Hand-over after the visit to the data-centre operator.

They are filling halls with liquid-cooled racks. At the end of each row they need a floor-standing coolant distribution unit: it pumps water-glycol (PG25) round the racks and passes the heat to facility water, and the two must never mix. We expect 600 a year. Works cost: €40,000 at most.

- **Duty:** 1200 kW, day and night, unattended. Coolant leaves within 5 K of the incoming facility water. 1000 L/min at 2 bar outside the unit, also with any one pump out of service.
- **Facility water:** up to 1000 L/min at 10 bar, at times colder than the room's dew point. Coolant sent to the racks must stay above it.
- **Rack loop:** 300 L in all, 15 to 55 °C, working at up to 6 bar; its hoses are rated 8 bar. Filtered to 50 µm. No aluminium, galvanised or plain steel may touch the coolant.
- **Service:** from the front aisle. One person changes a filter with no tool but the door key while the racks stay cooled. Pumps also come out forwards. Nothing opened may reach more than 800 mm into the aisle.
- **Space:** 1000 mm wide, 1500 deep, 2400 high, connections included. Dry mass 1000 kg at most.
- **Leaks** inside the unit must be caught and reported.
- **Site:** four overhead pipes end in 4 in hygienic clamp ferrules (BS 4825-3, 119 mm flange, 101.6 x 2 tube). Power (400 V three-phase, 63 A) and network also come from above. 32 mm drain hoses, M12 floor anchors, forklift forks 125 x 45 mm.

Our shop does machining, sheet and tube work, welding, painting, wiring, assembly and pressure testing. Regular suppliers cover castings, forgings, mouldings, extrusions, rubber, plating, circuit boards, pumps and controls.

## Design

**Flow, heat and pressure**

I start with the pumps, because "any one out of service" shapes everything else. Two full-duty pumps would each need 1000 L/min at about 4 bar, which is 6.7 kW of hydraulic power, and a failure would stop all flow until the other started. Three half-duty pumps need 3.3 kW each and keep two running. I take three bought pumps of 600 L/min at 4 bar with 7.5 kW motors. That leaves 2 bar for losses inside the unit when 2 bar is wanted outside.

Each pump gets its own branch: butterfly valve, pump, check valve, filter, butterfly valve. A single common filter would stop the racks whenever it was changed.

The site fixes the mains at 4 in. At 1000 L/min the 97.6 mm bore gives 0.0167/0.00748 = 2.2 m/s. Carrying on in 3 in inside the cabinet would give 4.0 m/s, so headers and risers stay 4 in. Only the branches and exchanger ports, which carry half the flow, drop to 3 in.

The coolant rule excludes painted or galvanised steel pipe. I use 316 hygienic tube, 101.6 x 2 and 76.2 x 1.6. At 10 bar the weakest place is beside a branch opening. There, pressure area over metal area is 3018/49 mm², or about 62 MPa, against a proof stress near 200 MPa.

Expansion is about 2% of 300 L, or 6 L. Three 8 L vessels filled at 1 bar gauge rise to 2 x 24/18 = 2.7 bar absolute, so 1.7 bar gauge. They sit on the suction side, and the pumps' 4 bar comes on top: 5.7 bar. The relief valve on the supply header is set at 7 bar, between the working limit and the hoses' rating.

**Fitting it into the floor space**

The exchangers are copper-brazed plate packs rated 700 kW, two in parallel. One pack of double depth would be 1000 mm deep, and the pipes and frame behind its ports need another 575 mm, which breaks the 1500 limit. A gasketed exchanger could be opened for cleaning, but its frame and bolts add cost.

Side by side on the floor, exchangers (540 mm) and pumps (726 mm across three fan cowls) would need 1266 mm of width. So I stack them. The exchangers, about 190 kg each when wet, stand lowest. The pumps sit on a deck above them with their shafts at 1005 mm, and the filters stand over the pumps. A steel cradle holds the exchangers by their studs and carries the pump deck. Two square tubes beside the rows of pump bolts stiffen that deck.

The frame is welded from 38.1 x 3.175 square tube on a base of folded 3 mm channels. Wet exchangers, cradle and pumps come to roughly 560 kg, mostly on two of the three rails under the floor. Shared equally, 2750 N per rail over the middle 540 mm of an 800 mm span gives 364 N·m, or 81 MPa against a yield of 235 MPa. Fork openings of 160 x 56 go through the ends and both sides of the base.

The skins are 1.5 mm. Doubling them over nearly 10 m² would add about 117 kg and use up nearly all the mass allowance.

**Getting at the filters**

The drives and switchgear need a box 724 wide and 790 high. The pumps leave no width beside them, so the only room is in front of the filters, which is where the fitter has to reach. The box must therefore move. I hang it from pivots at 1960 mm and swing it up 90 degrees.

The box weighs about 50 kg with its centre 0.37 m out when raised, a moment of 181 N·m. Two 600 N gas springs on a 0.17 m lever give 205 N·m and hold it up, and a sleeve on one spring locks it. If the springs fade, the sleeve carries 181/0.17 = 1065 N; it is rated 3 kN. With the box down, the springs' line passes the other side of the pivot and keeps it shut. Rubber buffers catch it if it is dropped.

Two doors of 448 mm close the front; a single 900 mm door would break the 800 mm aisle limit. The right door laps the left and carries both locks.

Behind the box, each filter has a hinged clamp with a wing nut, a cap with a handle, and a screen with a bail. The screen's foot seals on an O-ring, so all the flow passes the 50 µm mesh. At 5.7 bar the cap is pushed with 0.57 x 7480 = 4260 N, so a vent cock must bar the wing nut until it is open. Clamp joints with two bolts are used elsewhere; an eight-bolt flange would be slow work behind a pump.

**Water, condensation and air**

A 304 tray 25 mm high covers most of the floor. Empty it holds 0.787 x 1.152 x 0.0235 m = 21 L, and about 15 L with the exchangers standing in it. A sensing cord and a float switch report water, and a 32 mm outlet drains it. The relief valve has an outlet of its own.

The cold inlet pipes are insulated. A humidity sensor behind the left door gives the dew point, and a geared ball valve in each facility outlet holds the coolant above it.

The drives give off about 650 W. Ducts behind the doors' perforated strips feed two fans with room air. At 110 L/s that is a rise of 650/(0.11 x 1200) = 5 K.

**Making 600 a year**

That volume doesn't pay for press tools. Plates and plain panels are laser-cut and bent with inside radii equal to the thickness. Perforated panels are punched on a turret, so the hexagons have equal webs and stay clear of the bends. The frame is sawn from stock tube. Screw holes are generous, under flanged heads, because weldments scatter.

Pipe spools use stock tube with bought elbows and ferrules. They are TIG welded over an argon purge in a jig that holds all joint faces, then passivated. Bosses and caps are turned. Pumps, exchangers, valves, vessels, drives, sensors, locks and gas springs are bought.

Assembly runs from the bottom up:

1. Weld and coat base and frame.
2. Fit the tray, then the cradle bedded in sealant, then the exchangers from the rear.
3. From the rear, clamp on the suction, inlet, outlet and return headers, in that order.
4. Fit the suction valves, shim the pumps into line with them and bolt them, then add check valves, supply header, filters and risers.
5. Fit vessels and sensors, and leak test both loops.
6. Hang the finished electrical box, then the doors, panels and roof.

**Against the brief**

- **1200 kW within 5 K:** the exchangers are rated 1400 kW together; their approach is to be tested.
- **1000 L/min at 2 bar on two pumps:** I estimate 1200 L/min at 2.4 bar; to be tested.
- **Day and night, unattended:** not shown. A third pump, a second fan and a second 24 V supply cover a failure, but there is only one controller board. What drives and valves do without it must be settled, then proved in an endurance run.
- **No mixing:** met only while the exchangers are sound. The circuits are separate, but a single plate wall parts them, so a cracked plate would join them. Double walls would take twice the plates, nearly 240 kg more where 128 kg is left. So the controller must raise an alarm when the return header's pressure shifts and its temperature doesn't explain it, and the operator must decide whether single walls, usual in such units, will do.
- **Facility water at 1000 L/min and 10 bar:** tube strength met at 62 MPa; clamps, valves and flow to be tested.
- **Above dew point:** to be tested. The inlet riser is bare at its clamps and above 2030 mm, where it may sweat. Foam must be added there.
- **Rack loop at 6 bar:** to be tested. I calculate 5.7 bar at the pumps' rated flow; at low flow they give more, so the drives must limit their speed.
- **50 µm:** met by the mesh rating.
- **Wetted materials:** met with stainless steel, copper alloys, rubber and plastics, except that the metal of the hoses' fittings is still to be specified. It must be brass or stainless steel.
- **Filter change by one person:** no tool needed; effort and time to be tested. The suction valve levers lie 0.7 to 0.85 m behind the front, and the raised box leaves only about 1.74 m of headroom under its glands. A padded guard must surround them.
- **Pumps out forwards:** met, but at 46 kg each they need a hoist that reaches in under the raised box.
- **Other service from the front:** missed as drawn. Exchangers, control valves and vessels come out to the rear. They need a way out forwards, or the operator must be asked for access behind.
- **Aisle:** met, 715 mm to the raised box's handle.
- **Space:** met, 900 wide, about 1277 deep over locks and screws, 2176 high over the mains gland.
- **Mass:** met, 872 kg. The changes may add 128 kg at most.
- **Leaks:** partly missed. The tray ends at 1225 mm from the front, while the outlet riser's clamp and the vessels reach up to 32 mm past it. Its four cradle bolt holes also rely on sealant. The tray must reach past 1257 mm, with both rear panels' flanges cut back, and hold a fill of water once the cradle is bolted.
- **Site connections:** met. Pipe, cable, drain and anchor positions suit, the forks have room, and 20.5 kW draws about 33 A.
- **Works cost:** not costed. Quotes and shop hours must be added up against the €40,000. Stock tube, brazed exchangers, bought units and the lack of press tools serve it.

With all three pumps flat out, the mains run at 4 m/s. I accept that as an occasional state.

The model below is still without these changes. Next steps:

1. Settle the exchangers' single walls and the rear access with the operator, draw the cap's lock, the guard, the longer tray and the added foam, settle the controller's failure, and cost the unit. All of these hold up the release.
2. Put the fittings' metal in the hose order, which can follow.

design.py (build123d, millimetres) builds the pieces and their assembly, and ends with product, the parts list, where each made piece names the folder of its shop programs. Its other words: bodies: what moves as one, the first standing still; joins: how the copies of a body hold; joints: a tree, each at 0 in the pose drawn; stops: copies that meet at the end of a range; loops: pins that close a linkage; cables: drawn only; order: each copy with the way it comes from, and how far; show: about six seconds of the product at work; along: threaded on before the wire is fixed; yearly: how many are made in a year; spec: the ratings, loads, sizes and flows of such a product; tools: tool points with their payload. Part 1 of 4:

FILE: design.py
from collections import namedtuple
from contextlib import contextmanager
from itertools import pairwise
from math import hypot, radians, sqrt, tan

from build123d import *


X, Y, Z = Vector(1, 0, 0), Vector(0, 1, 0), Vector(0, 0, 1)
UP, DOWN = (Align.CENTER, Align.CENTER, Align.MIN), (Align.CENTER, Align.CENTER, Align.MAX)
SIDES = (-1, 1)  # left, right

# Stock and screw holes
SKIN, BOX_T, PLATE, HEAVY, THICK = 1.52, 1.9, 3.04, 4.76, 6.35
TUBE, TUBE_WALL, TUBE_R = 38.1, 3.175, 4.76
CLEAR = {4: 4.5, 5: 5.5, 10: 11}  # clearance holes; a hole of the thread's own size is tapped
PLAY = {4: 6.5, 5: 7.5, 6: 9, 10: 13}  # wider ones under flanged heads, which take up the scatter of the weldments
CLINCH, RIVET_NUT, PROUD = {3: 4.2, 4: 5.4, 5: 6.4}, 7, 1  # holes for clinch nuts and M5 rivet nuts, and the height of a rivet nut's head

# Cabinet
WIDTH, DEPTH, HEIGHT, BEVEL = 900, 1270, 2130, 24
Z_BASE, Z_SPLIT, Y_SEAM = 150, 823, 720
DOOR_D, DOOR_GAP, DOOR_Z0, DOOR_Z1, Z_HEAD = 20, 4, 826, 2025, 2029
DOOR_W, DOOR_H = (WIDTH - DOOR_GAP) / 2, DOOR_Z1 - DOOR_Z0
DOOR_X, DOOR_Z = (WIDTH - DOOR_W) / 2, (DOOR_Z0 + DOOR_Z1) / 2
HEX_AF, HEX_PITCH, HEX_STEP = 5.9, 7.5, 6.5
VENT_D, STRIP_Z, STRIP_W, STRIP_H, STRIP_X = 186, 1244, 362, 61, {-1: -190, 1: 199}
GRILLE_X, GRILLE_Z, GRILLE_W, GRILLE_H = -340, (1482, 1641), 84, 39
SCREEN_X, SCREEN_Z, SCREEN_W, SCREEN_H = -150, 1560, 170, 104
LOCK_X, LOCK_Z = 63, (DOOR_Z0 + 50, DOOR_Z1 - 50)
LAMP_Z, SLOT_X, SLOT_W, SLOT_H, SLOT_PITCH = 2060, 140, 3, 31, 5.5
ROOF_HOLE, ROOF_PITCH, ROOF_ROW, ROOF_VENT_W = 3.8, 5.5, 4.8, 830
FRONT_SCREWS = [(s * 439, 186.5 + 200 * k) for s in SIDES for k in range(4)]
PLINTH_Y, PLINTH_Z0, PLINTH_SCREWS = 15, 4, [(x, 133) for x in (-420, -140, 140, 420)]
FORK_W, FORK_H, FORK_Z, FORK_X = 160, 56, 70, 270
CHANNEL_W, LIP_LOW, LIP_HIGH, RIB_Y = 47, 17, 32, (303, 833)
ANCHOR_Y, ANCHOR_D, LASHING_Z = (175, 645, 1115), 14, 30

# Frame and panel fixings
X_IN, EDGE, LEDGE = 400, 11.5, 40
KEEPER_W, KEEPER_T, KEEPER_H, KEEPER_GAP = 200, 6.35, 44.45, 34
X_POST, Y_FRAME = X_IN + TUBE / 2, DOOR_D + KEEPER_T
Y_FRONT, Y_REAR = Y_FRAME + TUBE / 2, DEPTH - SKIN - PROUD - TUBE / 2
Z_EAVE, Z_MID, Z_TOP = HEIGHT - BEVEL, Z_SPLIT - SKIN - PROUD - TUBE / 2, Z_HEAD + SKIN + PROUD + TUBE / 2
Z_POST, Z_CABLE_RAIL, Z_FLOOR, GRIP = (Z_BASE + Z_TOP + TUBE / 2) / 2, 1530, Z_BASE + SKIN, Y_FRAME + 0.5
PILLAR_D, PILLAR_L, PILLAR_TAP = 19.05, HEIGHT - SKIN - Z_TOP - TUBE / 2, 13
RIB_W, RIB_H = CHANNEL_W - 2 * PLATE - 0.4, Z_BASE - 2 * PLATE - 0.4
BASE_Y0, BASE_Y1, BEARER_Y = PLINTH_Y + SKIN + THICK, DEPTH - SKIN - THICK, (200, 600, 1000)
SIDE_SCREW_Y, REAR_SCREW_Z = (120, 500, DEPTH - 500, DEPTH - 120), (200, 770, 880, 1420, 1960)
REAR_SCREWS = [(s * X_POST, z) for s in SIDES for z in REAR_SCREW_Z]
FASCIA_SCREW_X, ROOF_SCREW_X, ENTRY_X, ENTRY_Y, EARTH_X, DOOR_EARTH_Z = 300, 200, 330, 780, 350, 1880
ROOF_GLANDS = [(ENTRY_X, 40), (-ENTRY_X, 20)]  # x and thread: mains, network
HINGE_D, SOCKET_D, HINGE_L, HINGE_LIFT, HINGE_Y, HINGE_Z, DOOR_OPEN = 12, 13, 60, 22, 15, (1080, 1780), 90
X_HINGE, BLOCK_W, BLOCK_D, BLOCK_H = WIDTH / 2 - SKIN - SOCKET_D / 2, 6.35, 15.875, 20
STAY_W, STAY_PIN, STAY_HOLE, COLLAR_D, COLLAR_H, STAY_ROOM, CLIP_GROOVE, PIN_END = 16, 6, 6.4, 15, 1.5, 5, (5, 0.8), 2.5
DOOR_PIN, SILL_PIN, HINGE_PIN = Vector(322, 11.5), Vector(190, Y_FRONT), Vector(X_HINGE, HINGE_Y)
STAY_SHUT, STAY_OPEN = [(HINGE_PIN + (DOOR_PIN - HINGE_PIN).rotate(Axis.Z, angle) - SILL_PIN).length for angle in (0, DOOR_OPEN)]
Z_STAY = DOOR_Z0 + SKIN + COLLAR_H
SILL_COLLAR = Z_STAY - Z_MID - TUBE / 2
SCREEN_CUT, SCREEN_STUDS = (146, 84), [(79 * a, 46 * b) for a in SIDES for b in SIDES]
AIR_SLOT, AIR_PITCH = (40, 5), (10, 48)
HOOD_W, HOOD_H, HOOD_D, HOOD_Z, SENSOR_SCREW_Z, PROBE_D = 104, 220, 25, sum(GRILLE_Z) / 2, 50, 12
DUCT_W, DUCT_H, DUCT_D, DUCT_LAND, DUCT_X, DUCT_Z = 338, 140, 43, 15, {-1: -181, 1: 189}, 1266
SEAL_W, SEAL_LAND, SEAL_T, SEAL_BAR = 712, 20, 32, (-17, 37)
ENTRY_BOX, ENTRY_GLAND = (120, 160, 100), 46  # height, length, depth

# Hygienic tube and clamp ferrules to BS 4825-3, 4 in and 3 in; bosses G1/2 (ISO 228), sealed with liquid sealant
Size = namedtuple("Size", "name od wall flange groove elbow")
MAIN, BRANCH = Size("main", 101.6, 2, 119, 110, 152.4), Size("branch", 76.2, 1.6, 91, 83.5, 114.3)
FERRULE_L, RIM, TAPER, BEAD_R, BEAD_DEEP, GAP = 21.5, 2.85, 20, 2.38, 1.6, 1.6
NECK = FERRULE_L + GAP / 2  # from a tube's end to the middle of the gasket
REACH, END_T, END_RUN, TEE_HOLE = 105, 7.94, 46, 92
G_HALF, G_PITCH, G_LONG = 20.955, 1.814, 12
BOSS_D, BOSS_H, BOSS_HOLE, BOSS_SPIGOT = 30, 16, 25, 4

# Pumps, exchangers and the run of the pipes
PUMP_X, Z_PUMP, PUMP_FOOT, PUMP_NOZZLE, PUMP_DRAIN, SHIM_T = (-282, -32, 218), 1005, 132, 135, Vector(0, 60, -68), 5  # IEC frame 132
PUMP_BOLTS = [(100 * s, y) for s in SIDES for y in (-385, -90)]
HX_X, HX_W, HX_H, HX_D, HX_NOZZLE, PORT_X, PORT_Z = (-147, 133), 260, 660, 500, 45, 75, 250
HX_STUD_Z, STUD_L, HX_GAP, DRAIN_Z, DRAIN_HOLE, JACKET = 270, 30, 13, -275, 38, 9
HX_STUDS, HX_PORTS = [[(x * a, z * b) for a in SIDES for b in SIDES] for x, z in ((110, HX_STUD_Z), (PORT_X, PORT_Z))]
HX_DRAINS = [Vector(s * PORT_X, -HX_GAP, DRAIN_Z) for s in SIDES]
BUTTERFLY_L, CHECK_L, CONTROL_L, RISER_X, SUPPLY_RISER_X = 80, 70, 130, 320, 93
SECONDARY_X, PRIMARY_X = [x - PORT_X for x in HX_X], [x + PORT_X for x in HX_X]
Z_HX = Z_FLOOR + HX_H / 2
Z_LOW, Z_HIGH, Z_SUPPLY, Z_TAIL = Z_HX - PORT_Z, Z_HX + PORT_Z, 1480, HEIGHT + 30
Y_OUTLET = Y_REAR - TUBE / 2 - MAIN.od / 2
Y_NEAR = Y_OUTLET - 2 * MAIN.elbow
Y_FAR = Y_NEAR + MAIN.od + TUBE
Y_RISER_RAIL, Y_PORT = (Y_NEAR + Y_FAR) / 2, Y_NEAR - BRANCH.elbow - NECK
Y_HX = Y_PORT - HX_NOZZLE - HX_D
Y_BEAM = Y_HX - HX_GAP
Y_VALVE = Y_NEAR - REACH - (BUTTERFLY_L + GAP) / 2
Y_FILTER = 2 * Y_VALVE - Y_NEAR
Z_CONTROL = Z_LOW + BRANCH.elbow + NECK + (CONTROL_L + GAP) / 2
Z_OUTLET = Z_CONTROL + (CONTROL_L + GAP) / 2 + REACH
STUB_END = {"Short stub": REACH - NECK, "Long stub": Y_FAR - Y_PORT - NECK, "Drop stub": Z_PUMP - Z_HIGH - BRANCH.elbow}
RISERS = {  # x, y and the height of the joint at its foot
    "Return riser": (RISER_X, Y_FAR, Z_LOW + MAIN.elbow + NECK),
    "Inlet riser": (-RISER_X, Y_FAR, Z_HIGH + MAIN.elbow + NECK),
    "Outlet riser": (-RISER_X, Y_OUTLET, Z_OUTLET + MAIN.elbow + NECK)}
TAILS = [place[:2] for place in RISERS.values()] + [(SUPPLY_RISER_X, Y_NEAR)]
X_ELBOW, METER_RISE, STRAP_X, STRAP_DRAW, FOAM_T, FOAM_Z, FOAM_L = RISER_X - MAIN.elbow, 500, 66, 1, 13, 930, 1100
STANDS = {"Low stand": (140, Y_FAR, Z_LOW), "Tall stand": (-RISER_X, Y_NEAR + MAIN.elbow, Z_OUTLET)}  # the middle of the pipe that each carries
EXPANSION_X, FILL_X, RELIEF_X, RELIEF_OUT = 155, 130, -120, Vector(0, 36, 30)
SUPPLY_PROBES = [X * MAIN.od / 2 + Z * rise for rise in (200, 260, 320)]  # the supply's temperature is taken on the riser, which all pumps feed
Header = namedtuple("Header", "y z x0 x1 branches ports")
HEADERS = {
    "Return header": Header(Y_FAR, Z_LOW, SECONDARY_X[0] - END_RUN, X_ELBOW, [(x, -Y) for x in SECONDARY_X],
        [(-220, Y, "Drain cock"), (-150, Y, "Pressure sensor"), (-80, Y, "Pressure sensor"), (-10, Y, "Temperature sensor"), (FILL_X, Z, None)]),
    "Suction header": Header(Y_NEAR, Z_PUMP, PUMP_X[0] - END_RUN, PUMP_X[2] + END_RUN, [(x, -Y) for x in PUMP_X] + [(x, -Z) for x in SECONDARY_X],
        [(-150, Z, "Air vent"), (25, Z, "Level sensor"), (90, Z, "Level sensor"), (EXPANSION_X, Z, None)]),
    "Supply header": Header(Y_NEAR, Z_SUPPLY, PUMP_X[0] - END_RUN, PUMP_X[2] + END_RUN, [(x, -Y) for x in PUMP_X],
        [(RELIEF_X, Z, "Relief valve"), *[(x, Y, "Pressure sensor") for x in (-40, 20)]]),
    "Inlet header": Header(Y_FAR, Z_HIGH, -X_ELBOW, PRIMARY_X[1] + END_RUN, [(x, -Y) for x in PRIMARY_X],
        [(-10, Y, "Pressure sensor"), (60, Y, "Temperature sensor"), (130, Z, "Air vent")]),
    "Outlet header": Header(Y_NEAR, Z_OUTLET, -X_ELBOW, PRIMARY_X[1] + END_RUN, [(x, -Z) for x in PRIMARY_X],
        [(-10, Y, "Pressure sensor"), (60, Y, "Temperature sensor"), (130, Y, "Drain cock")])}

# Filters, expansion vessels, cradle and fill set
BASE_L, BASE_NECK, BASE_CONE, BASE_PORT, BASE_WAYS, SEAT, HOUSING_L, CAP_T, SPIGOT, GUTTER = 72, 4, 14, 30, (-Y, X), 46, 243, 14, 6, 20
SEAT_D, FOOT_D, FOOT_BORE, FOOT_L, RING_D, RING_W, RING_Z = 82, 81.6, 58, 14, 77.4, 4, 6  # the groove squeezes a 76 x 3 O-ring by 23%
MESH_T, MESH_HOLE, MESH_ROUND, MESH_ROWS, MESH_PITCH, PLEAT_BORE, LIP_D = 0.91, 15, 13, 11, 17.5, 62, 61.6
HANDLE, BAIL = (12.7, 70, 105, 20), (5, 56, 24, 8)  # rod, width, height, radius
Z_FILTER = Z_PUMP + PUMP_NOZZLE + CHECK_L + GAP + NECK
Z_CAP, Z_FOOT = Z_FILTER + BASE_L + HOUSING_L + NECK, Z_FILTER + SEAT
MESH_L, OUTLET_RISE, SPIGOT_D = 250, Z_SUPPLY - Z_FILTER - BASE_L, BRANCH.od - 2 * MESH_T - 0.2
BASE_INSIDE = [(MAIN.od / 2 - MAIN.wall, BASE_L), (MAIN.od / 2 - MAIN.wall, BASE_L - 6), (SEAT_D / 2 + 1.5, BASE_L - 6), (SEAT_D / 2, BASE_L - 10),
               (SEAT_D / 2, SEAT), (BRANCH.od / 2 - BRANCH.wall, SEAT)]
VESSEL_X, Y_VESSEL, Z_MANIFOLD, MANIFOLD_X, MANIFOLD_L, COCK_L = (-160, 50, 260), 1160, 1560, 50, 480, 40
END_H, END_FOOT, END_SCREW = 46, 36, 22
CRADLE_X, CRADLE_W, CRADLE_Y, CRADLE_D, CRADLE_FOOT, BEAM_H, BEAM_D = sum(HX_X) / 2, 566, 410, 520, 50, 100, 40
CRADLE_BOLT_X, CRADLE_BOLT_Y, PUMP_DECK_W, PUMP_DECK_LIP = CRADLE_W / 2 + 28, (250, 570), 728, 30
CRADLE_BOLTS = [(CRADLE_X + s * CRADLE_BOLT_X, y) for s in SIDES for y in CRADLE_BOLT_Y]
Z_PUMP_DECK, DECK_RAIL_Y = Z_PUMP - PUMP_FOOT - SHIM_T, (232, 457)
TRAY_W, TRAY_Y0, TRAY_Y1, TRAY_H, OUTLET_D, OUTLET_WALL, OUTLET_L = 790, 70, 1225, 25, 31.75, 1.6, 45
TRAY_DRAIN, RELIEF_DRAIN, FLOOD_SWITCH = (0, 1170), (RELIEF_X, 1105), (120, 1185)
CORD_D, CORD_RUN = 6, [(370, 1140), (370, 110), (-370, 110), (-370, 760), (300, 760), (300, 1135), (-50, 1135), (-50, 1205), (60, 1205)]
X_FILL, FILL_Y, FILL_Z, FILL_SCREWS = CRADLE_X + CRADLE_W / 2 + PLATE, 300, 490, [(50 * a, 42 * b) for a in SIDES for b in SIDES]
BAG_Y, BAG_Z, BAG_W, BAG_H, BAG_T, BAG_TAB, BAG_EYE, BAG_NECK, COUPLER_L = 305, 1160, 290, 300, 50, 25, 70, 110, 50
WAND, WAND_X, WAND_Z, WAND_OFF = (12, 60, 520, 28), 250, 1400, 10

# Electrical box
BOX_W, BOX_H, BOX_D, BOX_LIP, Y_BOX, Z_BOX = 724, 790, 200, 20, 270, 1590
Y_PIVOT, Z_PIVOT, BOX_OPEN, ARM_L, ARM_BACK, ARM_HEEL, ARM_W, ARM_T = 95, 1960, 90, 165, 45, 80, 30, 12.7
X_ARM, Z_STRUT, STRUT_SHOULDER, PIVOT_SHOULDER, STRUT_L, STROKE = BOX_W / 2 + ARM_T, 1345, 12, 30, 585, 250
STRUT = Vector(0, Y_PIVOT + ARM_BACK - Y_FRONT, Z_PIVOT - ARM_L - Z_STRUT)  # from eye to eye, with the box down
SLEEVE_L = 258  # the locking spring's sleeve drops in 4 degrees before the box meets its stop
PIVOT_D, BUSH_BORE, BUSH_D, SIDE_PLAY, STOP_L, STOP_Y, TAPPED_D = 12, 12.5, 25, 1.5, 29, 50, 20
BUSH_L, TAPPED_L = PIVOT_SHOULDER - 2 * SIDE_PLAY, X_IN - X_ARM - STRUT_SHOULDER
REST_W, REST_H, REST_Y, Z_REST, EAR_W, EAR_L, EAR_TAB, EAR_GAP, EAR_SLOT = 31.75, 19.05, (40, 115), 1200, 32, 141, 30, 7, (14, 9)
BUFFER_D, BUFFER_L, BUFFER_STUD, BUFFER_TAP, BUFFER_SQUEEZE = 20, 25, 10, 13, 0.5
X_TRANSIT, TRANSIT_L, PULL_W, PULL_Y = (BOX_W + EAR_W) / 2, 30, 120, 120
FAN_X, FAN_Y, FAN_W, FAN_T, FAN_BORE, FAN_FLANGE, GUARD_SLOT, GUARD_PITCH = 190, 170, 120, 38, 115.6, 5, 5, 7
SHUTTER_T, SHUTTER_H = 3, 28
FAN_HOLES = [Vector(52.5 * a, 52.5 * b) for a in SIDES for b in SIDES]
COVER_SCREWS = [(s * (BOX_W / 2 - 11), z) for s in SIDES for z in (-240, 50, 340)]
SWITCH_X, SWITCH_Z, SWITCH_W, SWITCH_NOSE, NOSE_L, KNOB = -45, STRIP_Z - Z_BOX, 64, 40, 6, (10, 54, 18)
DRIVE_X, GEAR_Z = (-270, -70, 130), -215
UNITS = {  # width, height, depth, and the places on the box's back
    "Inverter": (130, 260, 165, [(x, 40) for x in DRIVE_X]),
    "EMC filter": (50, 220, 85, [(x + 100, 40) for x in DRIVE_X]),
    "Fuse holder": (54, 80, 65, [(x + 54, GEAR_Z) for x in DRIVE_X]),
    "Contactor": (45, 80, 85, [(x + 105, GEAR_Z) for x in DRIVE_X]),
    "Control fuse": (36, 80, 65, [(x, GEAR_Z) for x in (280, 320)]),
    "Power supply": (60, 125, 125, [(300, z) for z in (-40, 150)]),
    "Earth bar": (12, 100, 20, [(100, -315)]),
    "Disconnect": (SWITCH_W, SWITCH_W, BOX_D - 3, [(SWITCH_X, SWITCH_Z), *[(x - 22, GEAR_Z) for x in DRIVE_X]])}  # the mains, and one for each pump
LUG = 8  # from a unit's end to its screw
BOARD_W, BOARD_H, BOARD_T, BOARD_Z, STANDOFF = 240, 110, 2, 295, 12
BOARD_HOLES = [(x, 49 * s) for x in (-114, 0, 114) for s in SIDES]
JACKS, JACK_PEGS = [(7.5 - BOARD_W / 2, 20 * s) for s in SIDES], 11.43  # two RJ45, by the middle of their pegs
TERMINALS = {  # the middles of the board's terminal blocks, along its top and bottom edges
    **{name: (x, 1) for name, x in zip([*[f"sensor {k}" for k in range(1, 20)], "flood switch", "leak cord", "lamp", "fill pump", "supply"],
                                       sorted(s * (12 + 8.2 * k) for s in SIDES for k in range(12)))},
    **{name: (x, -1) for name, x in zip(["screen", "room", *[f"{part} {k}" for part, n in (("inverter", 3), ("valve", 2), ("coil", 3), ("fan", 2)) for k in range(1, n + 1)]],
                                        sorted(s * (14 + 16 * k) for s in SIDES for k in range(6)))},
    "meters": (105, -1)}
GLANDS = {  # x and z on the box's back, the thread, and the kind
    **{f"motor {k}": (x, 290, 20, "Screened gland") for k, x in enumerate((-320, -270, -220), 1)}, "network": (-180, 220, 20, "Gland"),
    "mains": (310, 290, 40, "Gland"), "doors": (-250, 220, 40, "Multiple gland"), "field 1": (170, 290, 40, "Multiple gland"), "field 2": (225, 230, 40, "Multiple gland")}
GLAND_SIZES = {20: (25, 27, 8, 26, 6), 40: (53, 46, 14, 50, 9.5)}  # across flats, height, thread; the locknut's flats and height
BOX_EARTH = [(x, -300) for x in (260, 310)]
BUNDLES, STUD_FLANGE = {"Large tie": 25, "Small tie": 12}, 2


def at(point, z=Z, x=None):
    return Location(Plane(point, x_dir=x, z_dir=z))


def drill(points, way, d, depth):
    """Holes in the piece that is being built."""
    with Locations(*[at(p, way) for p in points]):
        Cylinder(d / 2, depth, align=UP, mode=Mode.SUBTRACT)


def block(xs, ys, zs, mode=Mode.ADD):
    """A box between two x, two y and two z, in the piece that is being built."""
    with Locations(tuple(sum(span) / 2 for span in (xs, ys, zs))):
        Box(*[abs(b - a) for a, b in (xs, ys, zs)], mode=mode)


def turned(*profile):
    """A round body from its (radius, z) corners."""
    with BuildPart() as body:
        with BuildSketch(Plane.XZ):
            Polygon(*profile, align=None)
        revolve()
    return body.part


def bent(plane, corners, length, t):
    """Sheet bent along the corners and centred on the plane. The metal lies to their left; inside radii are t."""
    near = [Vector(c) for c in corners]
    left = [Z.cross(b - a).normalized() for a, b in pairwise(near)]
    far = [p + (m + n) * t / (1 + m.dot(n)) for p, m, n in zip(near, left[:1] + left, left + left[-1:])]
    with BuildPart() as strip:
        with BuildSketch(plane) as section:
            Polygon(*near, *far[::-1], align=None)
            for p, q, (m, n) in zip(near[1:], far[1:], pairwise(left)):
                for corner, radius in zip((p, q), (2 * t, t) if m.cross(n).Z > 0 else (t, 2 * t)):
                    fillet(section.vertices().sort_by_distance(corner)[0], radius)
        extrude(amount=length / 2, both=True)
    return strip.part


def pan(w, h, left, right, bottom, top, t=SKIN):
    """A panel with its face on y = 0 and flanges toward +y; each is a depth, or (depth, lip outward), or 0 for none."""
    x0, x1, z0, z1 = [s * (size / 2 - (2 * t if f else 0)) for s, size, f in zip(SIDES * 2, (w, w, h, h), (left, right, bottom, top))]
    with BuildPart() as panel:
        block((x0, x1), (0, t), (z0, z1))
        flanges = []
        for out, size, flange in (-X, w, left), (X, w, right), (-Z, h, bottom), (Z, h, top):
            if flange:
                depth, *lip = flange if isinstance(flange, tuple) else (flange,)
                middle, length = (Z * (z0 + z1) / 2, z1 - z0) if out.X else (X * (x0 + x1) / 2, x1 - x0)
                corners = [(-3 * t, 0), (0, 0), (0, depth), *[(a, depth) for a in lip]]
                flanges.append(bent(Plane(middle + out * size / 2, out, out.cross(Y)), corners, length, t))
        add(flanges)
    return panel.part

def perforate(part, holes, plane=Plane.XZ, t=SKIN):
    """Punches a field of holes, drawn on the plane, through the wall behind it. They go into its two faces as inner wires."""
    holes, through, faces = [plane * hole for hole in holes], -plane.z_dir * t, part.faces()
    for shift in Vector(), through:
        face = faces.filter_by(plane).filter_by(lambda f: abs(plane.to_local_coords(f.center() - shift).Z) < 0.01).sort_by(SortBy.AREA)[-1]
        faces.remove(face)
        faces.append(Face(face.outer_wire(), [*face.inner_wires(), *[Pos(shift) * hole for hole in holes]]))
    return Part([Solid(Shell([*faces, *[Face.extrude(edge, through) for hole in holes for edge in hole.edges()]]))])


def honeycomb(x, z, w, h, disc=False):
    """Middles of the hexagons that fill a rectangle or a disc."""
    columns, rows = int((w - HEX_AF) / HEX_STEP) + 1, int((h - HEX_AF) / HEX_PITCH * 2) + 1
    cells = [((i - (columns - 1) / 2) * HEX_STEP, (k - (rows - 1) / 2) * HEX_PITCH / 2) for i in range(columns) for k in range(i % 2, rows, 2)]
    return [(x + a, z + b) for a, b in cells if not disc or hypot(a, b) < (w - HEX_AF) / 2]


def hexagons(middles):
    corners = [(X * HEX_AF / sqrt(3)).rotate(Axis.Z, 60 * k) for k in range(6)]
    return [Wire.make_polygon([Vector(m) + c for c in corners]) for m in middles]


def air_slots(z, count, rows):
    corners = [Vector(a * AIR_SLOT[1] / 2, z + b * AIR_SLOT[0] / 2) for a, b in ((-1, -1), (1, -1), (1, 1), (-1, 1))]
    return [Wire.make_polygon([place.position + c for c in corners]) for place in GridLocations(*AIR_PITCH, count, rows)]


# Base and frame


def channel_section():
    return [(CHANNEL_W, Z_BASE - LIP_HIGH), (CHANNEL_W, Z_BASE), (0, Z_BASE), (0, 0), (CHANNEL_W, 0), (CHANNEL_W, LIP_LOW)]


def make_right_channel():
    with BuildPart() as channel:
        add(bent(Plane.XZ.offset(-(BASE_Y0 + BASE_Y1) / 2), channel_section(), BASE_Y1 - BASE_Y0, PLATE))
        with BuildSketch(Plane.YZ):
            with Locations(*[(y - FORK_W / 2, FORK_Z) for y in RIB_Y]):
                RectangleRounded(FORK_W, FORK_H, 2)
        extrude(amount=PLATE, mode=Mode.SUBTRACT)
        drill([(CHANNEL_W / 2, y, 0) for y in ANCHOR_Y], Z, ANCHOR_D, PLATE)  # M12 floor anchors
        drill([(X_POST - X_IN, y, Z_BASE) for y in SIDE_SCREW_Y], -Z, CLINCH[5], PLATE)
    return channel.part


def make_left_channel():
    return mirror(make_right_channel(), Plane.YZ)


def make_rib():
    with BuildPart() as rib:
        with BuildSketch() as outline:
            Rectangle(RIB_W, RIB_H)
            chamfer(outline.vertices(), 4)
        extrude(amount=PLATE)
    return rib.part


def end_plate(t, screw_hole):
    with BuildPart() as plate:
        with BuildSketch(Plane.XZ):
            with Locations((0, Z_BASE / 2)):
                RectangleRounded(2 * (X_IN + CHANNEL_W), Z_BASE, 3)
            Rectangle(2 * X_IN, 2 * PLINTH_Z0, mode=Mode.SUBTRACT)  # leaves a foot at each end
            with Locations(*[(s * FORK_X, FORK_Z) for s in SIDES]):
                RectangleRounded(FORK_W, FORK_H, 2, mode=Mode.SUBTRACT)
        extrude(amount=-t)
        drill([(x, 0, z) for x, z in PLINTH_SCREWS], Y, screw_hole, t)
    return plate.part


def make_base_end():
    with BuildPart() as end:
        add(end_plate(THICK, 6))
        drill([(s * (X_IN + CHANNEL_W / 2), 0, LASHING_Z) for s in SIDES], Y, ANCHOR_D, THICK)
    return end.part


def make_plinth_cover():
    return end_plate(SKIN, PLAY[6])


def make_deck():  # exchangers, cradle and stands bear over the rails under it
    with BuildPart() as deck:
        block((-X_IN, X_IN), (BASE_Y0, BASE_Y1), (-PLATE, 0))
        drill(CRADLE_BOLTS, -Z, CLEAR[10], PLATE)
        drill([TRAY_DRAIN, RELIEF_DRAIN], -Z, OUTLET_D + 10, PLATE)
    return deck.part


def box_tube(length, *holes):
    """Square tube along x; each hole is (x, the way its wall faces, diameter)."""
    with BuildPart() as tube:
        with BuildSketch(Plane.YZ):
            RectangleRounded(TUBE, TUBE, TUBE_R)
            RectangleRounded(TUBE - 2 * TUBE_WALL, TUBE - 2 * TUBE_WALL, TUBE_R - TUBE_WALL, mode=Mode.SUBTRACT)
        extrude(amount=length / 2, both=True)
        for x, way, d in holes:
            drill([X * x], way, d, TUBE)
    return tube.part


def make_front_post():
    return box_tube(2 * (Z_POST - Z_BASE))


def make_rear_post():
    return box_tube(2 * (Z_POST - Z_BASE), *[(z - Z_POST, Z, RIVET_NUT) for z in REAR_SCREW_Z])


def make_side_rail():
    return box_tube(Y_REAR - Y_FRONT - TUBE, *[(y - (Y_FRONT + Y_REAR) / 2, Z, RIVET_NUT) for y in SIDE_SCREW_Y])


def make_cable_rail():
    return box_tube(Y_REAR - Y_FRONT - TUBE)


def make_cross_rail():
    return box_tube(2 * X_IN)


def make_head_rail():
    return box_tube(2 * X_IN, *[(s * FASCIA_SCREW_X, -Z, RIVET_NUT) for s in SIDES])


def strap_holes(x, way):
    return [(x + s * STRAP_X, way, RIVET_NUT) for s in SIDES]


def make_riser_rail():
    return box_tube(2 * X_IN, *strap_holes(-RISER_X, Y), *strap_holes(RISER_X, Y), *strap_holes(SUPPLY_RISER_X, -Y))


def make_rear_rail():
    return box_tube(2 * X_IN, *strap_holes(-RISER_X, -Y))


def make_roof_pillar():
    with BuildPart() as pillar:
        Cylinder(PILLAR_D / 2, PILLAR_L, align=DOWN)
        drill([(0, 0, 0)], -Z, 6, PILLAR_TAP)
        drill([(0, 0, 0)], -Z, 5, PILLAR_TAP + 3)
    return pillar.part


def bar(w, h, length):
    with BuildPart() as piece:
        Box(w, h, length)
    return piece.part


def make_keeper():  # the doors shut on its face and the lock's cam turns behind it
    return bar(KEEPER_T, KEEPER_H, KEEPER_W)


def make_hinge_block():  # carries the hinge pin
    return bar(BLOCK_W, BLOCK_D, BLOCK_H)


def make_door_stay():  # turns on the door's pin; the end of its slot meets the sill's pin when the door is open
    with BuildPart() as stay:
        with BuildSketch():
            SlotCenterPoint((STAY_OPEN / 2, 0), (0, 0), STAY_W)
            Circle(STAY_HOLE / 2, mode=Mode.SUBTRACT)
            start, end = STAY_SHUT - 5, STAY_OPEN - (STAY_HOLE - STAY_PIN) / 2
            SlotCenterPoint(((start + end) / 2, 0), (end, 0), STAY_HOLE, mode=Mode.SUBTRACT)
        extrude(amount=PLATE)
    return stay.part


def stay_pin(collar):
    """Its collar's top lies on z = 0. The groove takes an E-clip, DIN 6799 5."""
    r, (groove, wide) = STAY_PIN / 2, CLIP_GROOVE
    return turned((0, -collar), (COLLAR_D / 2, -collar), (COLLAR_D / 2, 0), (r, 0), (r, STAY_ROOM), (groove / 2, STAY_ROOM),
                  (groove / 2, STAY_ROOM + wide), (r, STAY_ROOM + wide), (r, STAY_ROOM + PIN_END), (0, STAY_ROOM + PIN_END))


def make_door_pin():
    return stay_pin(COLLAR_H)


def make_sill_pin():
    return stay_pin(SILL_COLLAR)


# Cradle and tray


def cradle_side(side, screws=()):
    top, notch = Z_PUMP_DECK - HEAVY - Z_FLOOR, TUBE / 2 + 0.2
    with BuildPart() as sheet:
        add(bent(Plane.XZ, [(0, top), (0, 0), (CRADLE_FOOT, 0)], CRADLE_D - 4 * HEAVY, PLATE))
        drill([(CRADLE_BOLT_X - CRADLE_W / 2, side * (y - CRADLE_Y), 0) for y in CRADLE_BOLT_Y], Z, PLAY[10], PLATE)
        for y in [side * (y - CRADLE_Y) for y in DECK_RAIL_Y]:
            block((0, PLATE), (y - notch, y + notch), (top - TUBE, top), Mode.SUBTRACT)
        if screws:
            drill([(0, FILL_Y + a - CRADLE_Y, FILL_Z + b - Z_FLOOR) for a, b in screws], X, CLINCH[5], PLATE)
    return sheet.part


def make_left_cradle_side():
    return cradle_side(-1)


def make_right_cradle_side():
    return cradle_side(1, FILL_SCREWS)


def make_cradle_beam():
    with BuildPart() as beam:
        add(pan(CRADLE_W, BEAM_H, 0, 0, BEAM_D, BEAM_D, PLATE))
        drill([(CRADLE_X - x - a, 0, 0) for x in HX_X for a, b in HX_STUDS if b > 0], Y, PLAY[10], PLATE)
        drill([(CRADLE_X - x, 0, DRAIN_Z + HX_STUD_Z) for x in PRIMARY_X + SECONDARY_X], Y, DRAIN_HOLE, PLATE)  # the lower beam's pass the drain cocks
    return beam.part


def make_pump_deck():
    with BuildPart() as deck:
        add(pan(PUMP_DECK_W, CRADLE_D, 0, 0, PUMP_DECK_LIP, PUMP_DECK_LIP, HEAVY), rotation=(-90, 0, 0))
        drill([(x + a - PUMP_X[1], Y_FILTER + b - CRADLE_Y, 0) for x in PUMP_X for a, b in PUMP_BOLTS], -Z, CLEAR[10], HEAVY)
    return deck.part


def make_deck_rail():
    return box_tube(PUMP_DECK_W)


def make_drip_tray():  # the whole wet floor
    half, middle = (TRAY_Y1 - TRAY_Y0) / 2, Y * (TRAY_Y0 + TRAY_Y1) / 2
    with BuildPart() as tray:
        add(bent(Plane.YZ, [(-half, TRAY_H), (-half, 0), (half, 0), (half, TRAY_H)], TRAY_W - 2 * SKIN, SKIN))
        for points, d in (CRADLE_BOLTS, PLAY[10]), ([TRAY_DRAIN], OUTLET_D - 2 * OUTLET_WALL), ([RELIEF_DRAIN], BOSS_HOLE):
            drill([Vector(p) - middle for p in points], Z, d, SKIN)
    return tray.part


def make_drain_outlet():  # takes the site's 32 mm drain hose, inside the plinth
    return sleeve(OUTLET_D, OUTLET_D - 2 * OUTLET_WALL, OUTLET_L)


def make_tray_end():
    return bar(TRAY_Y1 - TRAY_Y0, TRAY_H, SKIN)


# Panels, doors and roof


def side_panel(y0, y1, z0, z1, front, rear):
    """Its +x end is the front. The ledges are cut back at the posts and screwed to the rails."""
    middle, half = (y0 + y1) / 2, (z1 - z0) / 2
    with BuildPart() as panel:
        add(pan(y1 - y0, 2 * half, rear, front, LEDGE, LEDGE))
        for end, post in (y0, Y_FRONT + TUBE / 2 + 3), (y1, Y_REAR - TUBE / 2 - 3):
            for s in SIDES * (y0 < post < y1):
                block((middle - end, middle - post), (EDGE, LEDGE), (s * half, s * (half - SKIN)), Mode.SUBTRACT)
        drill([(middle - y, WIDTH / 2 - X_POST, (z0 - z1) / 2) for y in SIDE_SCREW_Y if y0 < y < y1], Z, PLAY[5], z1 - z0)
    return panel.part


def make_lower_side():
    with BuildPart() as panel:
        add(side_panel(SKIN, DEPTH - SKIN, Z_BASE, Z_SPLIT, 22, EDGE))
        drill([(DEPTH / 2 - SKIN, WIDTH / 2 - x, z - (Z_BASE + Z_SPLIT) / 2) for x, z in FRONT_SCREWS if x > 0], -X, CLINCH[4], SKIN)
    return panel.part


def make_front_side():
    return side_panel(Y_FRAME, Y_SEAM, Z_SPLIT, Z_HEAD, EDGE, EDGE)


def make_rear_side():
    return side_panel(Y_SEAM, DEPTH - SKIN, Z_SPLIT, Z_HEAD, EDGE, EDGE)


def make_top_strip():
    half, h = DEPTH / 2 - SKIN, Z_EAVE - Z_HEAD
    with BuildPart() as strip:
        add(pan(2 * half, h, 0, 0, LEDGE, DOOR_D))
        for s in SIDES:  # room for the flanges of fascia and rear panel, and for the posts
            block((s * half, s * (half - DOOR_D)), (0, LEDGE), (h / 2 - 2 * SKIN, h), Mode.SUBTRACT)
            block((s * half, s * (half - DOOR_D)), (0, LEDGE), (2 * SKIN - h / 2, -h), Mode.SUBTRACT)
            block((s * half, s * (half - Y_FRAME - TUBE)), (EDGE, LEDGE), (0, -h), Mode.SUBTRACT)
        drill([(DEPTH / 2 - y, WIDTH / 2 - X_POST, 0) for y in SIDE_SCREW_Y], -Z, PLAY[5], h)
    return strip.part


def end_panel(z0, z1, screws, d):
    """A screwed panel whose flanges stop short of the posts and side panels."""
    h = z1 - z0
    with BuildPart() as panel:
        add(pan(WIDTH, h, 0, 0, 18, 18))
        for a in SIDES:
            for b in SIDES:
                block((a * (abs(screws[0][0]) - 21), a * WIDTH), (0, 18), (b * (h / 2 - 2 * SKIN), b * h), Mode.SUBTRACT)
        drill([(x, 0, z - z0 - h / 2) for x, z in screws if z0 < z < z1], Y, d, SKIN)
    return panel.part


def make_front_panel():
    return end_panel(Z_BASE, Z_SPLIT - 2, FRONT_SCREWS, PLAY[4])


def make_lower_rear_panel():
    return end_panel(Z_BASE, Z_SPLIT - 2, REAR_SCREWS, PLAY[5])


def make_upper_rear_panel():  # lets out the air of motors and inverters, below the vessels
    return perforate(end_panel(Z_SPLIT, Z_EAVE, REAR_SCREWS, PLAY[5]), air_slots(-280, 70, 12))


def make_fascia():
    h, z = Z_EAVE - Z_HEAD, LAMP_Z - (Z_HEAD + Z_EAVE) / 2
    with BuildPart() as fascia:
        add(pan(WIDTH, h, 0, 0, Y_FRAME + TUBE - 6, DOOR_D - 1))
        for xs in (-WIDTH, 2 - X_IN), (-KEEPER_W / 2 - 10, KEEPER_W / 2 + 10), (X_IN - 2, WIDTH):
            block(xs, (DOOR_D - 1, 99), (0, -h), Mode.SUBTRACT)
        drill([(s * FASCIA_SCREW_X, Y_FRONT, 0) for s in SIDES], -Z, PLAY[5], h)
        drill([(0, 0, z)], Y, 16.2, SKIN)
        with BuildSketch(Plane.XZ):
            with Locations(*[(s * SLOT_X, z) for s in SIDES]), GridLocations(SLOT_PITCH, 0, 3, 1):
                Rectangle(SLOT_W, SLOT_H)
        extrude(amount=-SKIN, mode=Mode.SUBTRACT)
    return fascia.part


def door_vents(side):
    """The strip, and this door's share of the round vents in front of the motors' fans."""
    cells = honeycomb(STRIP_X[side], STRIP_Z, STRIP_W, STRIP_H)
    cells += [c for x in PUMP_X for c in honeycomb(x, Z_PUMP, VENT_D, VENT_D, disc=True)]
    cells += [c for z in GRILLE_Z for c in honeycomb(GRILLE_X, z, GRILLE_W, GRILLE_H)]
    return hexagons([(x - side * DOOR_X, z - DOOR_Z) for x, z in cells if side * x > 15 + 3 * side])


def make_left_door():
    x, z = SCREEN_X + DOOR_X, SCREEN_Z - DOOR_Z
    with BuildPart() as door:
        add(pan(DOOR_W, DOOR_H, DOOR_D, (DOOR_D, 16), DOOR_D, DOOR_D))  # the right door shuts on the lip
        for s in SIDES:  # the lip passes between the keepers
            block((DOOR_W / 2 - 2 * SKIN, DOOR_W), (DOOR_D - SKIN, Y_FRAME), (s * (DOOR_H / 2 - 45), s * DOOR_H), Mode.SUBTRACT)
        with Locations((x, 0, z)):
            Box(SCREEN_CUT[0] + 1, 10, SCREEN_CUT[1] + 1, mode=Mode.SUBTRACT)
        drill([(x + a, 0, z + b) for a, b in SCREEN_STUDS], Y, CLEAR[4], SKIN)
    return perforate(door.part, door_vents(-1))


def make_right_door():
    with BuildPart() as door:
        add(pan(DOOR_W, DOOR_H, *[DOOR_D] * 4))
        with BuildSketch(Plane.XZ):
            with Locations(*[(LOCK_X - DOOR_X, z - DOOR_Z) for z in LOCK_Z]):  # the usual quarter-turn cut-out
                Circle(22.5 / 2)
                Rectangle(20.2, 20.2, mode=Mode.INTERSECT)
        extrude(amount=-SKIN, mode=Mode.SUBTRACT)
    return perforate(door.part, door_vents(1))


def make_sensor_hood():  # leads room air from one small grille past the sensor to the other
    with BuildPart() as hood:
        add(pan(HOOD_W, HOOD_H, *[HOOD_D] * 4))
        drill([(0, 0, 0)], Y, PROBE_D + 1, SKIN)
        drill([(0, 0, s * SENSOR_SCREW_Z) for s in SIDES], Y, CLINCH[4], SKIN)
    return hood.part


def make_door_duct():  # leads room air from the door's strip to the electrical box
    with BuildPart() as duct:
        add(pan(DUCT_W, DUCT_H, *[DUCT_D] * 4))
        with BuildSketch(Plane.XZ):
            RectangleRounded(DUCT_W - 2 * DUCT_LAND, DUCT_H - 2 * DUCT_LAND, 5)
        extrude(amount=-SKIN, mode=Mode.SUBTRACT)
    return duct.part


def roof_bevel(half):
    """One mitred bevel with its bend. It falls toward +x from the roof's top edge, which lies along y."""
    start, end = 2 * SKIN * tan(radians(22.5)), BEVEL * sqrt(2) - SKIN
    root = half - BEVEL - start
    foot = root + (end - start) / sqrt(2)
    with BuildPart() as bevel:
        add(bent(Plane(Vector(), X, Y), [(-3 * SKIN, 0), (0, 0), (2, 2)], 2 * root, SKIN))
        with BuildSketch(Plane(Vector(), X - Z, X + Z)):
            Polygon((start, -root), (end, -foot), (end, foot), (start, root), align=None)
        extrude(amount=-SKIN)
    return bevel.part


def make_roof():
    count = int(ROOF_VENT_W / ROOF_PITCH)
    holes = [Wire.make_circle(ROOF_HOLE / 2, Plane((7.5 + k * ROOF_ROW, (i - (count - 1 - k % 2) / 2) * ROOF_PITCH))) for k in range(5) for i in range(count - k % 2)]
    inset = 2 * BEVEL + 4 * SKIN * tan(radians(22.5))
    with BuildPart() as roof:
        Box(WIDTH - inset, DEPTH - inset, SKIN, align=DOWN)
        drill([(x, y - DEPTH / 2, 0) for x, y in TAILS], -Z, MAIN.flange + 6, SKIN)
        drill([(s * ROOF_SCREW_X, y - DEPTH / 2, 0) for s in SIDES for y in (Y_FRONT, Y_RISER_RAIL)], -Z, PLAY[6], SKIN)
        for x, d in ROOF_GLANDS:
            drill([(x, ENTRY_Y - DEPTH / 2, 0)], -Z, d + 0.2, SKIN)
        add([at(s * way * (across / 2 - BEVEL), Z, s * way) * roof_bevel(along / 2) for way, across, along in ((X, WIDTH, DEPTH), (Y, DEPTH, WIDTH)) for s in SIDES])
    return perforate(roof.part, holes, Plane(Y * (BEVEL - DEPTH / 2), -Y - Z, Z - Y))


# Pipework and filters


def bore(size):
    return size.od - 2 * size.wall


def pipe(size, z0, z1):
    with BuildPart() as tube:
        with BuildSketch(Plane.XY.offset(z0)):
            Circle(size.od / 2)
            Circle(bore(size) / 2, mode=Mode.SUBTRACT)
        extrude(amount=z1 - z0)
    return tube.part


def flange_profile(size, length):
    """The outside of a clamp flange, from its face on z = 0 down to its neck."""
    root = RIM + (size.flange - size.od) / 2 * tan(radians(TAPER))
    return [(size.flange / 2, 0), (size.flange / 2, -RIM), (size.od / 2, -root), (size.od / 2, -length)]


def gasket_groove(size):
    with Locations((0, 0, BEAD_R - BEAD_DEEP)):
        Torus(size.groove / 2, BEAD_R, mode=Mode.SUBTRACT)


def ferrule(size, length=FERRULE_L):
    with BuildPart() as ring:
        add(turned((bore(size) / 2, 0), *flange_profile(size, length), (bore(size) / 2, -length)))
        gasket_groove(size)
    return ring.part

def header_holes(name):
    """Along the tube, the way that it faces, and the diameter of each."""
    h, tee = HEADERS[name], [(SUPPLY_RISER_X, Z, TEE_HOLE)] if name == "Supply header" else []
    return [(x, way, bore(BRANCH)) for x, way in h.branches] + [(x, way, BOSS_HOLE) for x, way, _ in h.ports] + tee


def header(name):
    with BuildPart() as tube:
        add(pipe(MAIN, HEADERS[name].x0, HEADERS[name].x1), rotation=(0, 90, 0))
        for x, way, d in header_holes(name):
            drill([X * x], way, d, MAIN.od)
    return tube.part


def make_return_header():
    return header("Return header")


def make_suction_header():
    return header("Suction header")


def make_supply_header():
    return header("Supply header")


def make_inlet_header():
    return header("Inlet header")


def make_outlet_header():
    return header("Outlet header")


def saddle_start(size):
    return int(sqrt(MAIN.od ** 2 - bore(size) ** 2) / 2 - 1)


def saddled(size, end):
    """A tube along z, whose foot is cut to sit on a 4 in tube along x."""
    with BuildPart() as stub:
        add(pipe(size, saddle_start(size), end))
        Cylinder(MAIN.od / 2, 2 * MAIN.od, rotation=(0, 90, 0), mode=Mode.SUBTRACT)
    return stub.part


def make_short_stub():
    return saddled(BRANCH, STUB_END["Short stub"])


def make_long_stub():
    return saddled(BRANCH, STUB_END["Long stub"])


def make_drop_stub():
    return saddled(BRANCH, STUB_END["Drop stub"])


def make_supply_riser():
    with BuildPart() as riser:
        add(saddled(MAIN, Z_TAIL - NECK - Z_SUPPLY))
        drill([Z * METER_RISE], -Y, BOSS_HOLE, MAIN.od)
        drill(SUPPLY_PROBES, -X, BOSS_HOLE, MAIN.od / 2)
    return riser.part


def riser(name):
    return pipe(MAIN, NECK, Z_TAIL - NECK - RISERS[name][2])


def make_return_riser():
    return riser("Return riser")


def make_inlet_riser():
    return riser("Inlet riser")


def make_outlet_riser():
    with BuildPart() as tube:
        add(riser("Outlet riser"))
        drill([Z * METER_RISE], X, BOSS_HOLE, MAIN.od)
    return tube.part


def disc(d, t):
    with BuildPart() as piece:
        Cylinder(d / 2, t, align=UP)
    return piece.part


def make_header_end():
    return disc(MAIN.od, END_T)


def make_boss():
    spigot = BOSS_HOLE / 2 - 0.1
    return turned((G_HALF / 2, -BOSS_SPIGOT), (spigot, -BOSS_SPIGOT), (spigot, 0), (BOSS_D / 2, 0), (BOSS_D / 2, BOSS_H), (G_HALF / 2, BOSS_H))


def make_filter_base():
    """Widens from 3 to 4 in, seals on the screen's foot, and takes the drain and the inlet's pressure sensor."""
    with BuildPart() as base:
        add(turned((bore(BRANCH) / 2, 0), (BRANCH.od / 2, 0), (BRANCH.od / 2, BASE_NECK), (MAIN.od / 2, BASE_CONE), (MAIN.od / 2, BASE_L), *BASE_INSIDE))
        for way in BASE_WAYS:
            drill([Z * BASE_PORT], way, G_HALF, MAIN.od)
    return base.part


def make_filter_housing():
    with BuildPart() as housing:
        add(pipe(MAIN, 0, HOUSING_L))
        drill([Z * OUTLET_RISE], Y, bore(BRANCH), MAIN.od)
    return housing.part


def make_filter_cap():
    with BuildPart() as cap:
        add(turned((G_HALF / 2, 0), *flange_profile(MAIN, CAP_T), (G_HALF / 2, -CAP_T)))
        gasket_groove(MAIN)
    return cap.part


def make_filter_screen():  # the perforated cage that backs the mesh
    with BuildPart() as screen:
        add(pipe(BRANCH._replace(wall=MESH_T), 0, MESH_L))
        ways = [X.rotate(Axis.Z, (k + 0.5) * 360 / MESH_ROUND) for k in range(MESH_ROUND)]
        with Locations(*[at(w * 30 + Z * (MESH_L / 2 + (k - (MESH_ROWS - 1) / 2) * MESH_PITCH), w) for w in ways for k in range(MESH_ROWS)]):
            Cylinder(MESH_HOLE / 2, 10, align=UP, mode=Mode.SUBTRACT)
    return screen.part


def make_screen_foot():  # plugs into the base with an O-ring, so that all the flow passes the mesh; the gutter behind its lip keeps the dirt
    r, low, high, ledge = FOOT_D / 2, RING_Z - RING_W / 2, RING_Z + RING_W / 2, FOOT_L + SPIGOT
    return turned((FOOT_BORE / 2, 0), (r, 0), (r, low), (RING_D / 2, low), (RING_D / 2, high), (r, high), (r, FOOT_L), (SPIGOT_D / 2, FOOT_L),
                  (SPIGOT_D / 2, ledge), (LIP_D / 2, ledge), (LIP_D / 2, ledge + GUTTER), (FOOT_BORE / 2, ledge + GUTTER))


def make_screen_lid():
    return disc(SPIGOT_D, PLATE)


def bow(d, w, h, radius):
    with BuildPart() as handle:
        with BuildLine(Plane.XZ):
            FilletPolyline((-w / 2, 0), (-w / 2, h), (w / 2, h), (w / 2, 0), radius=radius)
        with BuildSketch(Plane((-w / 2, 0, 0))):
            Circle(d / 2)
        sweep()
    return handle.part


def make_filter_handle():
    return bow(*HANDLE)


def make_screen_bail():  # lifts the screen out; the cap over it keeps the screen in its seat and leaves its top free sideways
    return bow(*BAIL)


def make_manifold():
    return box_tube(MANIFOLD_L, *[(x - MANIFOLD_X, Z, BOSS_HOLE) for x in VESSEL_X], (EXPANSION_X - MANIFOLD_X, -Z, BOSS_HOLE))


def make_manifold_end():  # shuts the manifold and carries it on the rail
    rail = Y_REAR - TUBE / 2 - TAPPED_L - Y_VESSEL
    with BuildPart() as end:
        add(bent(Plane.XY, [(END_FOOT, rail), (0, rail), (0, -END_H / 2)], END_H, PLATE))
        drill([(END_SCREW, rail, 0)], -Y, PLAY[6], PLATE)
    return end.part


# Electrical box


def unit_screws(name):
    w, h, d, places = UNITS[name]
    return [(x, z + s * (h / 2 + LUG)) if name != "Disconnect" else (x + s * (w / 2 + LUG), z) for x, z in places for s in SIDES]


def make_box():
    """Its back lies on y = 0 and it opens toward -y."""
    side, end = (BOX_D, -BOX_LIP), BOX_D - 3
    with BuildPart() as box:
        add(pan(BOX_W, BOX_H, side, side, end, end, BOX_T), rotation=(0, 0, 180))
        drill([(x, 0, z) for name in UNITS for x, z in unit_screws(name)], -Y, CLINCH[4], BOX_T)
        drill([(x, 0, BOARD_Z + z) for x, z in BOARD_HOLES], -Y, CLINCH[3], BOX_T)
        for x, z, d, _ in GLANDS.values():
            drill([(x, 0, z)], -Y, d + 0.2, BOX_T)
        drill([(x, -BOX_D, z) for x, z in COVER_SCREWS], Y, CLINCH[4], BOX_T)
        drill([(-BOX_W / 2, Y_PIVOT - Y_BOX, Z_PIVOT - Z_BOX)], X, CLEAR[10], BOX_W)
        drill([(s * PULL_W / 2, PULL_Y - Y_BOX, -BOX_H / 2) for s in SIDES], Z, CLEAR[5], BOX_T)
        fans = [Vector(s * FAN_X, FAN_Y - Y_BOX, BOX_H / 2) for s in SIDES]
        drill([fan + hole for fan in fans for hole in FAN_HOLES], -Z, CLEAR[4], BOX_T)
        with BuildSketch(*[Plane(fan) for fan in fans]):  # the fans blow out through slots that a finger can't pass
            for x in [(k - 7.5) * GUARD_PITCH for k in range(16)]:
                with Locations((x, 0)):
                    Rectangle(GUARD_SLOT, round(sqrt(FAN_BORE ** 2 - 4 * x ** 2)))
        extrude(amount=-BOX_T, mode=Mode.SUBTRACT)
    return box.part


def make_box_cover():
    with BuildPart() as cover:
        add(pan(BOX_W, BOX_H + 2 * SKIN + 1, 0, 0, 14, 14))
        drill([(x, 0, z) for x, z in COVER_SCREWS], Y, CLEAR[4], SKIN)
        with BuildSketch(Plane.XZ):  # a knob passes its slot only at OFF, so that the cover stays on while a switch is closed
            with Locations(*UNITS["Disconnect"][3]):
                Circle(SWITCH_NOSE / 2 + 1)
                Rectangle(KNOB[0] + 3, KNOB[1] + 3)
        extrude(amount=-SKIN, mode=Mode.SUBTRACT)
    return perforate(cover.part, [slot for slot in air_slots(DUCT_Z - Z_BOX, 66, 2) if not SWITCH_X - SWITCH_W / 2 < slot.center().X < SEAL_BAR[1]])


def make_box_arm():  # its heel meets the stop; the gas spring's eye is set back, past centre, so that the lowered box stays down
    with BuildPart() as arm:
        with BuildSketch():
            Polygon((0, 0), (ARM_HEEL, 0), (ARM_L, ARM_BACK), align=None)
            offset(amount=ARM_W / 2)
        extrude(amount=ARM_T / 2, both=True)
        drill([(0, 0, -ARM_T)], Z, 10, 2 * ARM_T)
        drill([(ARM_L, ARM_BACK, -ARM_T)], Z, 6, 2 * ARM_T)
    return arm.part


def make_pivot_bracket():
    with BuildPart() as bracket:
        with BuildSketch():
            with Locations((-17, 0)):
                RectangleRounded(94, 80, 6)
            Circle(BUSH_D / 2 + 0.1, mode=Mode.SUBTRACT)
        extrude(amount=HEAVY / 2, both=True)
    return bracket.part


def sleeve(d, hole, length):
    return turned((hole / 2, 0), (d / 2, 0), (d / 2, length), (hole / 2, length))


def make_pivot_bush():  # greased; its play takes up what the two posts stand out of line
    return sleeve(BUSH_D, BUSH_BORE, BUSH_L)


def make_tapped_boss():  # on the frame, for the gas springs and the manifold
    return sleeve(TAPPED_D, 6, TAPPED_L)


def make_stop_block():
    return bar(TUBE, REST_H, STOP_L)


def make_transit_rest():  # on the post: it carries the buffer that stops the lowered box, and the screw that locks it
    with BuildPart() as rest:
        block((X_IN - REST_W - X_TRANSIT, X_IN - X_TRANSIT), REST_Y, (-REST_H / 2, REST_H / 2))
        drill([(0, Y_PIVOT, REST_H / 2)], -Z, 6, REST_H)
        drill([Y * REST_Y[0]], Y, 6, BUFFER_TAP)
        drill([Y * REST_Y[0]], Y, 5, BUFFER_TAP + 3)
    return rest.part


def make_transit_ear():  # on the box: its tab meets the buffer, and the screw's tip stands in its slot
    front = REST_Y[0] - BUFFER_L + BUFFER_SQUEEZE - HEAVY - Y_PIVOT
    with BuildPart() as ear:
        add(bent(Plane.YZ, [(front + EAR_L, HEAVY), (front, HEAVY), (front, -EAR_TAB)], EAR_W, HEAVY))
        with BuildSketch():
            SlotOverall(*EAR_SLOT)
        extrude(amount=HEAVY, mode=Mode.SUBTRACT)
    return ear.part


def make_controller_board():
    with BuildPart() as board:
        Box(BOARD_W, BOARD_H, BOARD_T, align=UP)
        drill(BOARD_HOLES + [(x, y + s * JACK_PEGS / 2) for x, y in JACKS for s in SIDES], Z, 3.2, BOARD_T)
    return board.part


# Bought: fasteners and fittings of the cabinet


def hexagon(af, z0, z1, mode=Mode.ADD):
    with BuildPart(mode=Mode.PRIVATE) as prism:
        with BuildSketch(Plane.XY.offset(z0)):
            RegularPolygon(af / 2, 6, major_radius=False)
        extrude(amount=z1 - z0)
    add(prism.part, mode=mode)


def make_screw(d, length, head, high, key, flange=0):
    with BuildPart() as screw:
        Cylinder(head / 2, high, align=UP)
        fillet(screw.edges().sort_by(Axis.Z)[-1], min(0.8 * high, 0.25 * head))
        if flange:
            Cylinder(flange / 2, high / 3, align=UP)
        Cylinder(d / 2, length, align=DOWN)
        hexagon(key, high / 2, high, Mode.SUBTRACT)
    return screw.part


def make_bolt(length):
    with BuildPart() as bolt:
        hexagon(15, 0, 9.2)
        Cylinder(22.3 / 2, 1.5, align=UP)
        Cylinder(5, length, align=DOWN)
    return bolt.part


def make_nut(d, af, high, flange=0):
    with BuildPart() as nut:
        hexagon(af, 0, high)
        if flange:
            Cylinder(flange / 2, high / 6, align=UP)
        drill([(0, 0, 0)], Z, d, high)
    return nut.part


def make_weld_nut():
    with BuildPart() as nut:
        Box(17, 17, 8, align=UP)
        drill([(0, 0, 0)], Z, 10, 8)
    return nut.part


def make_clinch_nut(d, body):
    return turned((d / 2, -0.9), (CLINCH[d] / 2, -0.9), (CLINCH[d] / 2, 0), (body / 2, 0), (body / 2, 2), (d / 2, 2))


def make_rivet_nut():  # swollen into its hole; the collar that setting folds behind the wall is left out
    r = RIVET_NUT / 2
    return turned((2.5, -14.5), (r, -14.5), (r, 0), (5, 0), (5, PROUD), (2.8, PROUD), (2.8, -9), (2.5, -9))
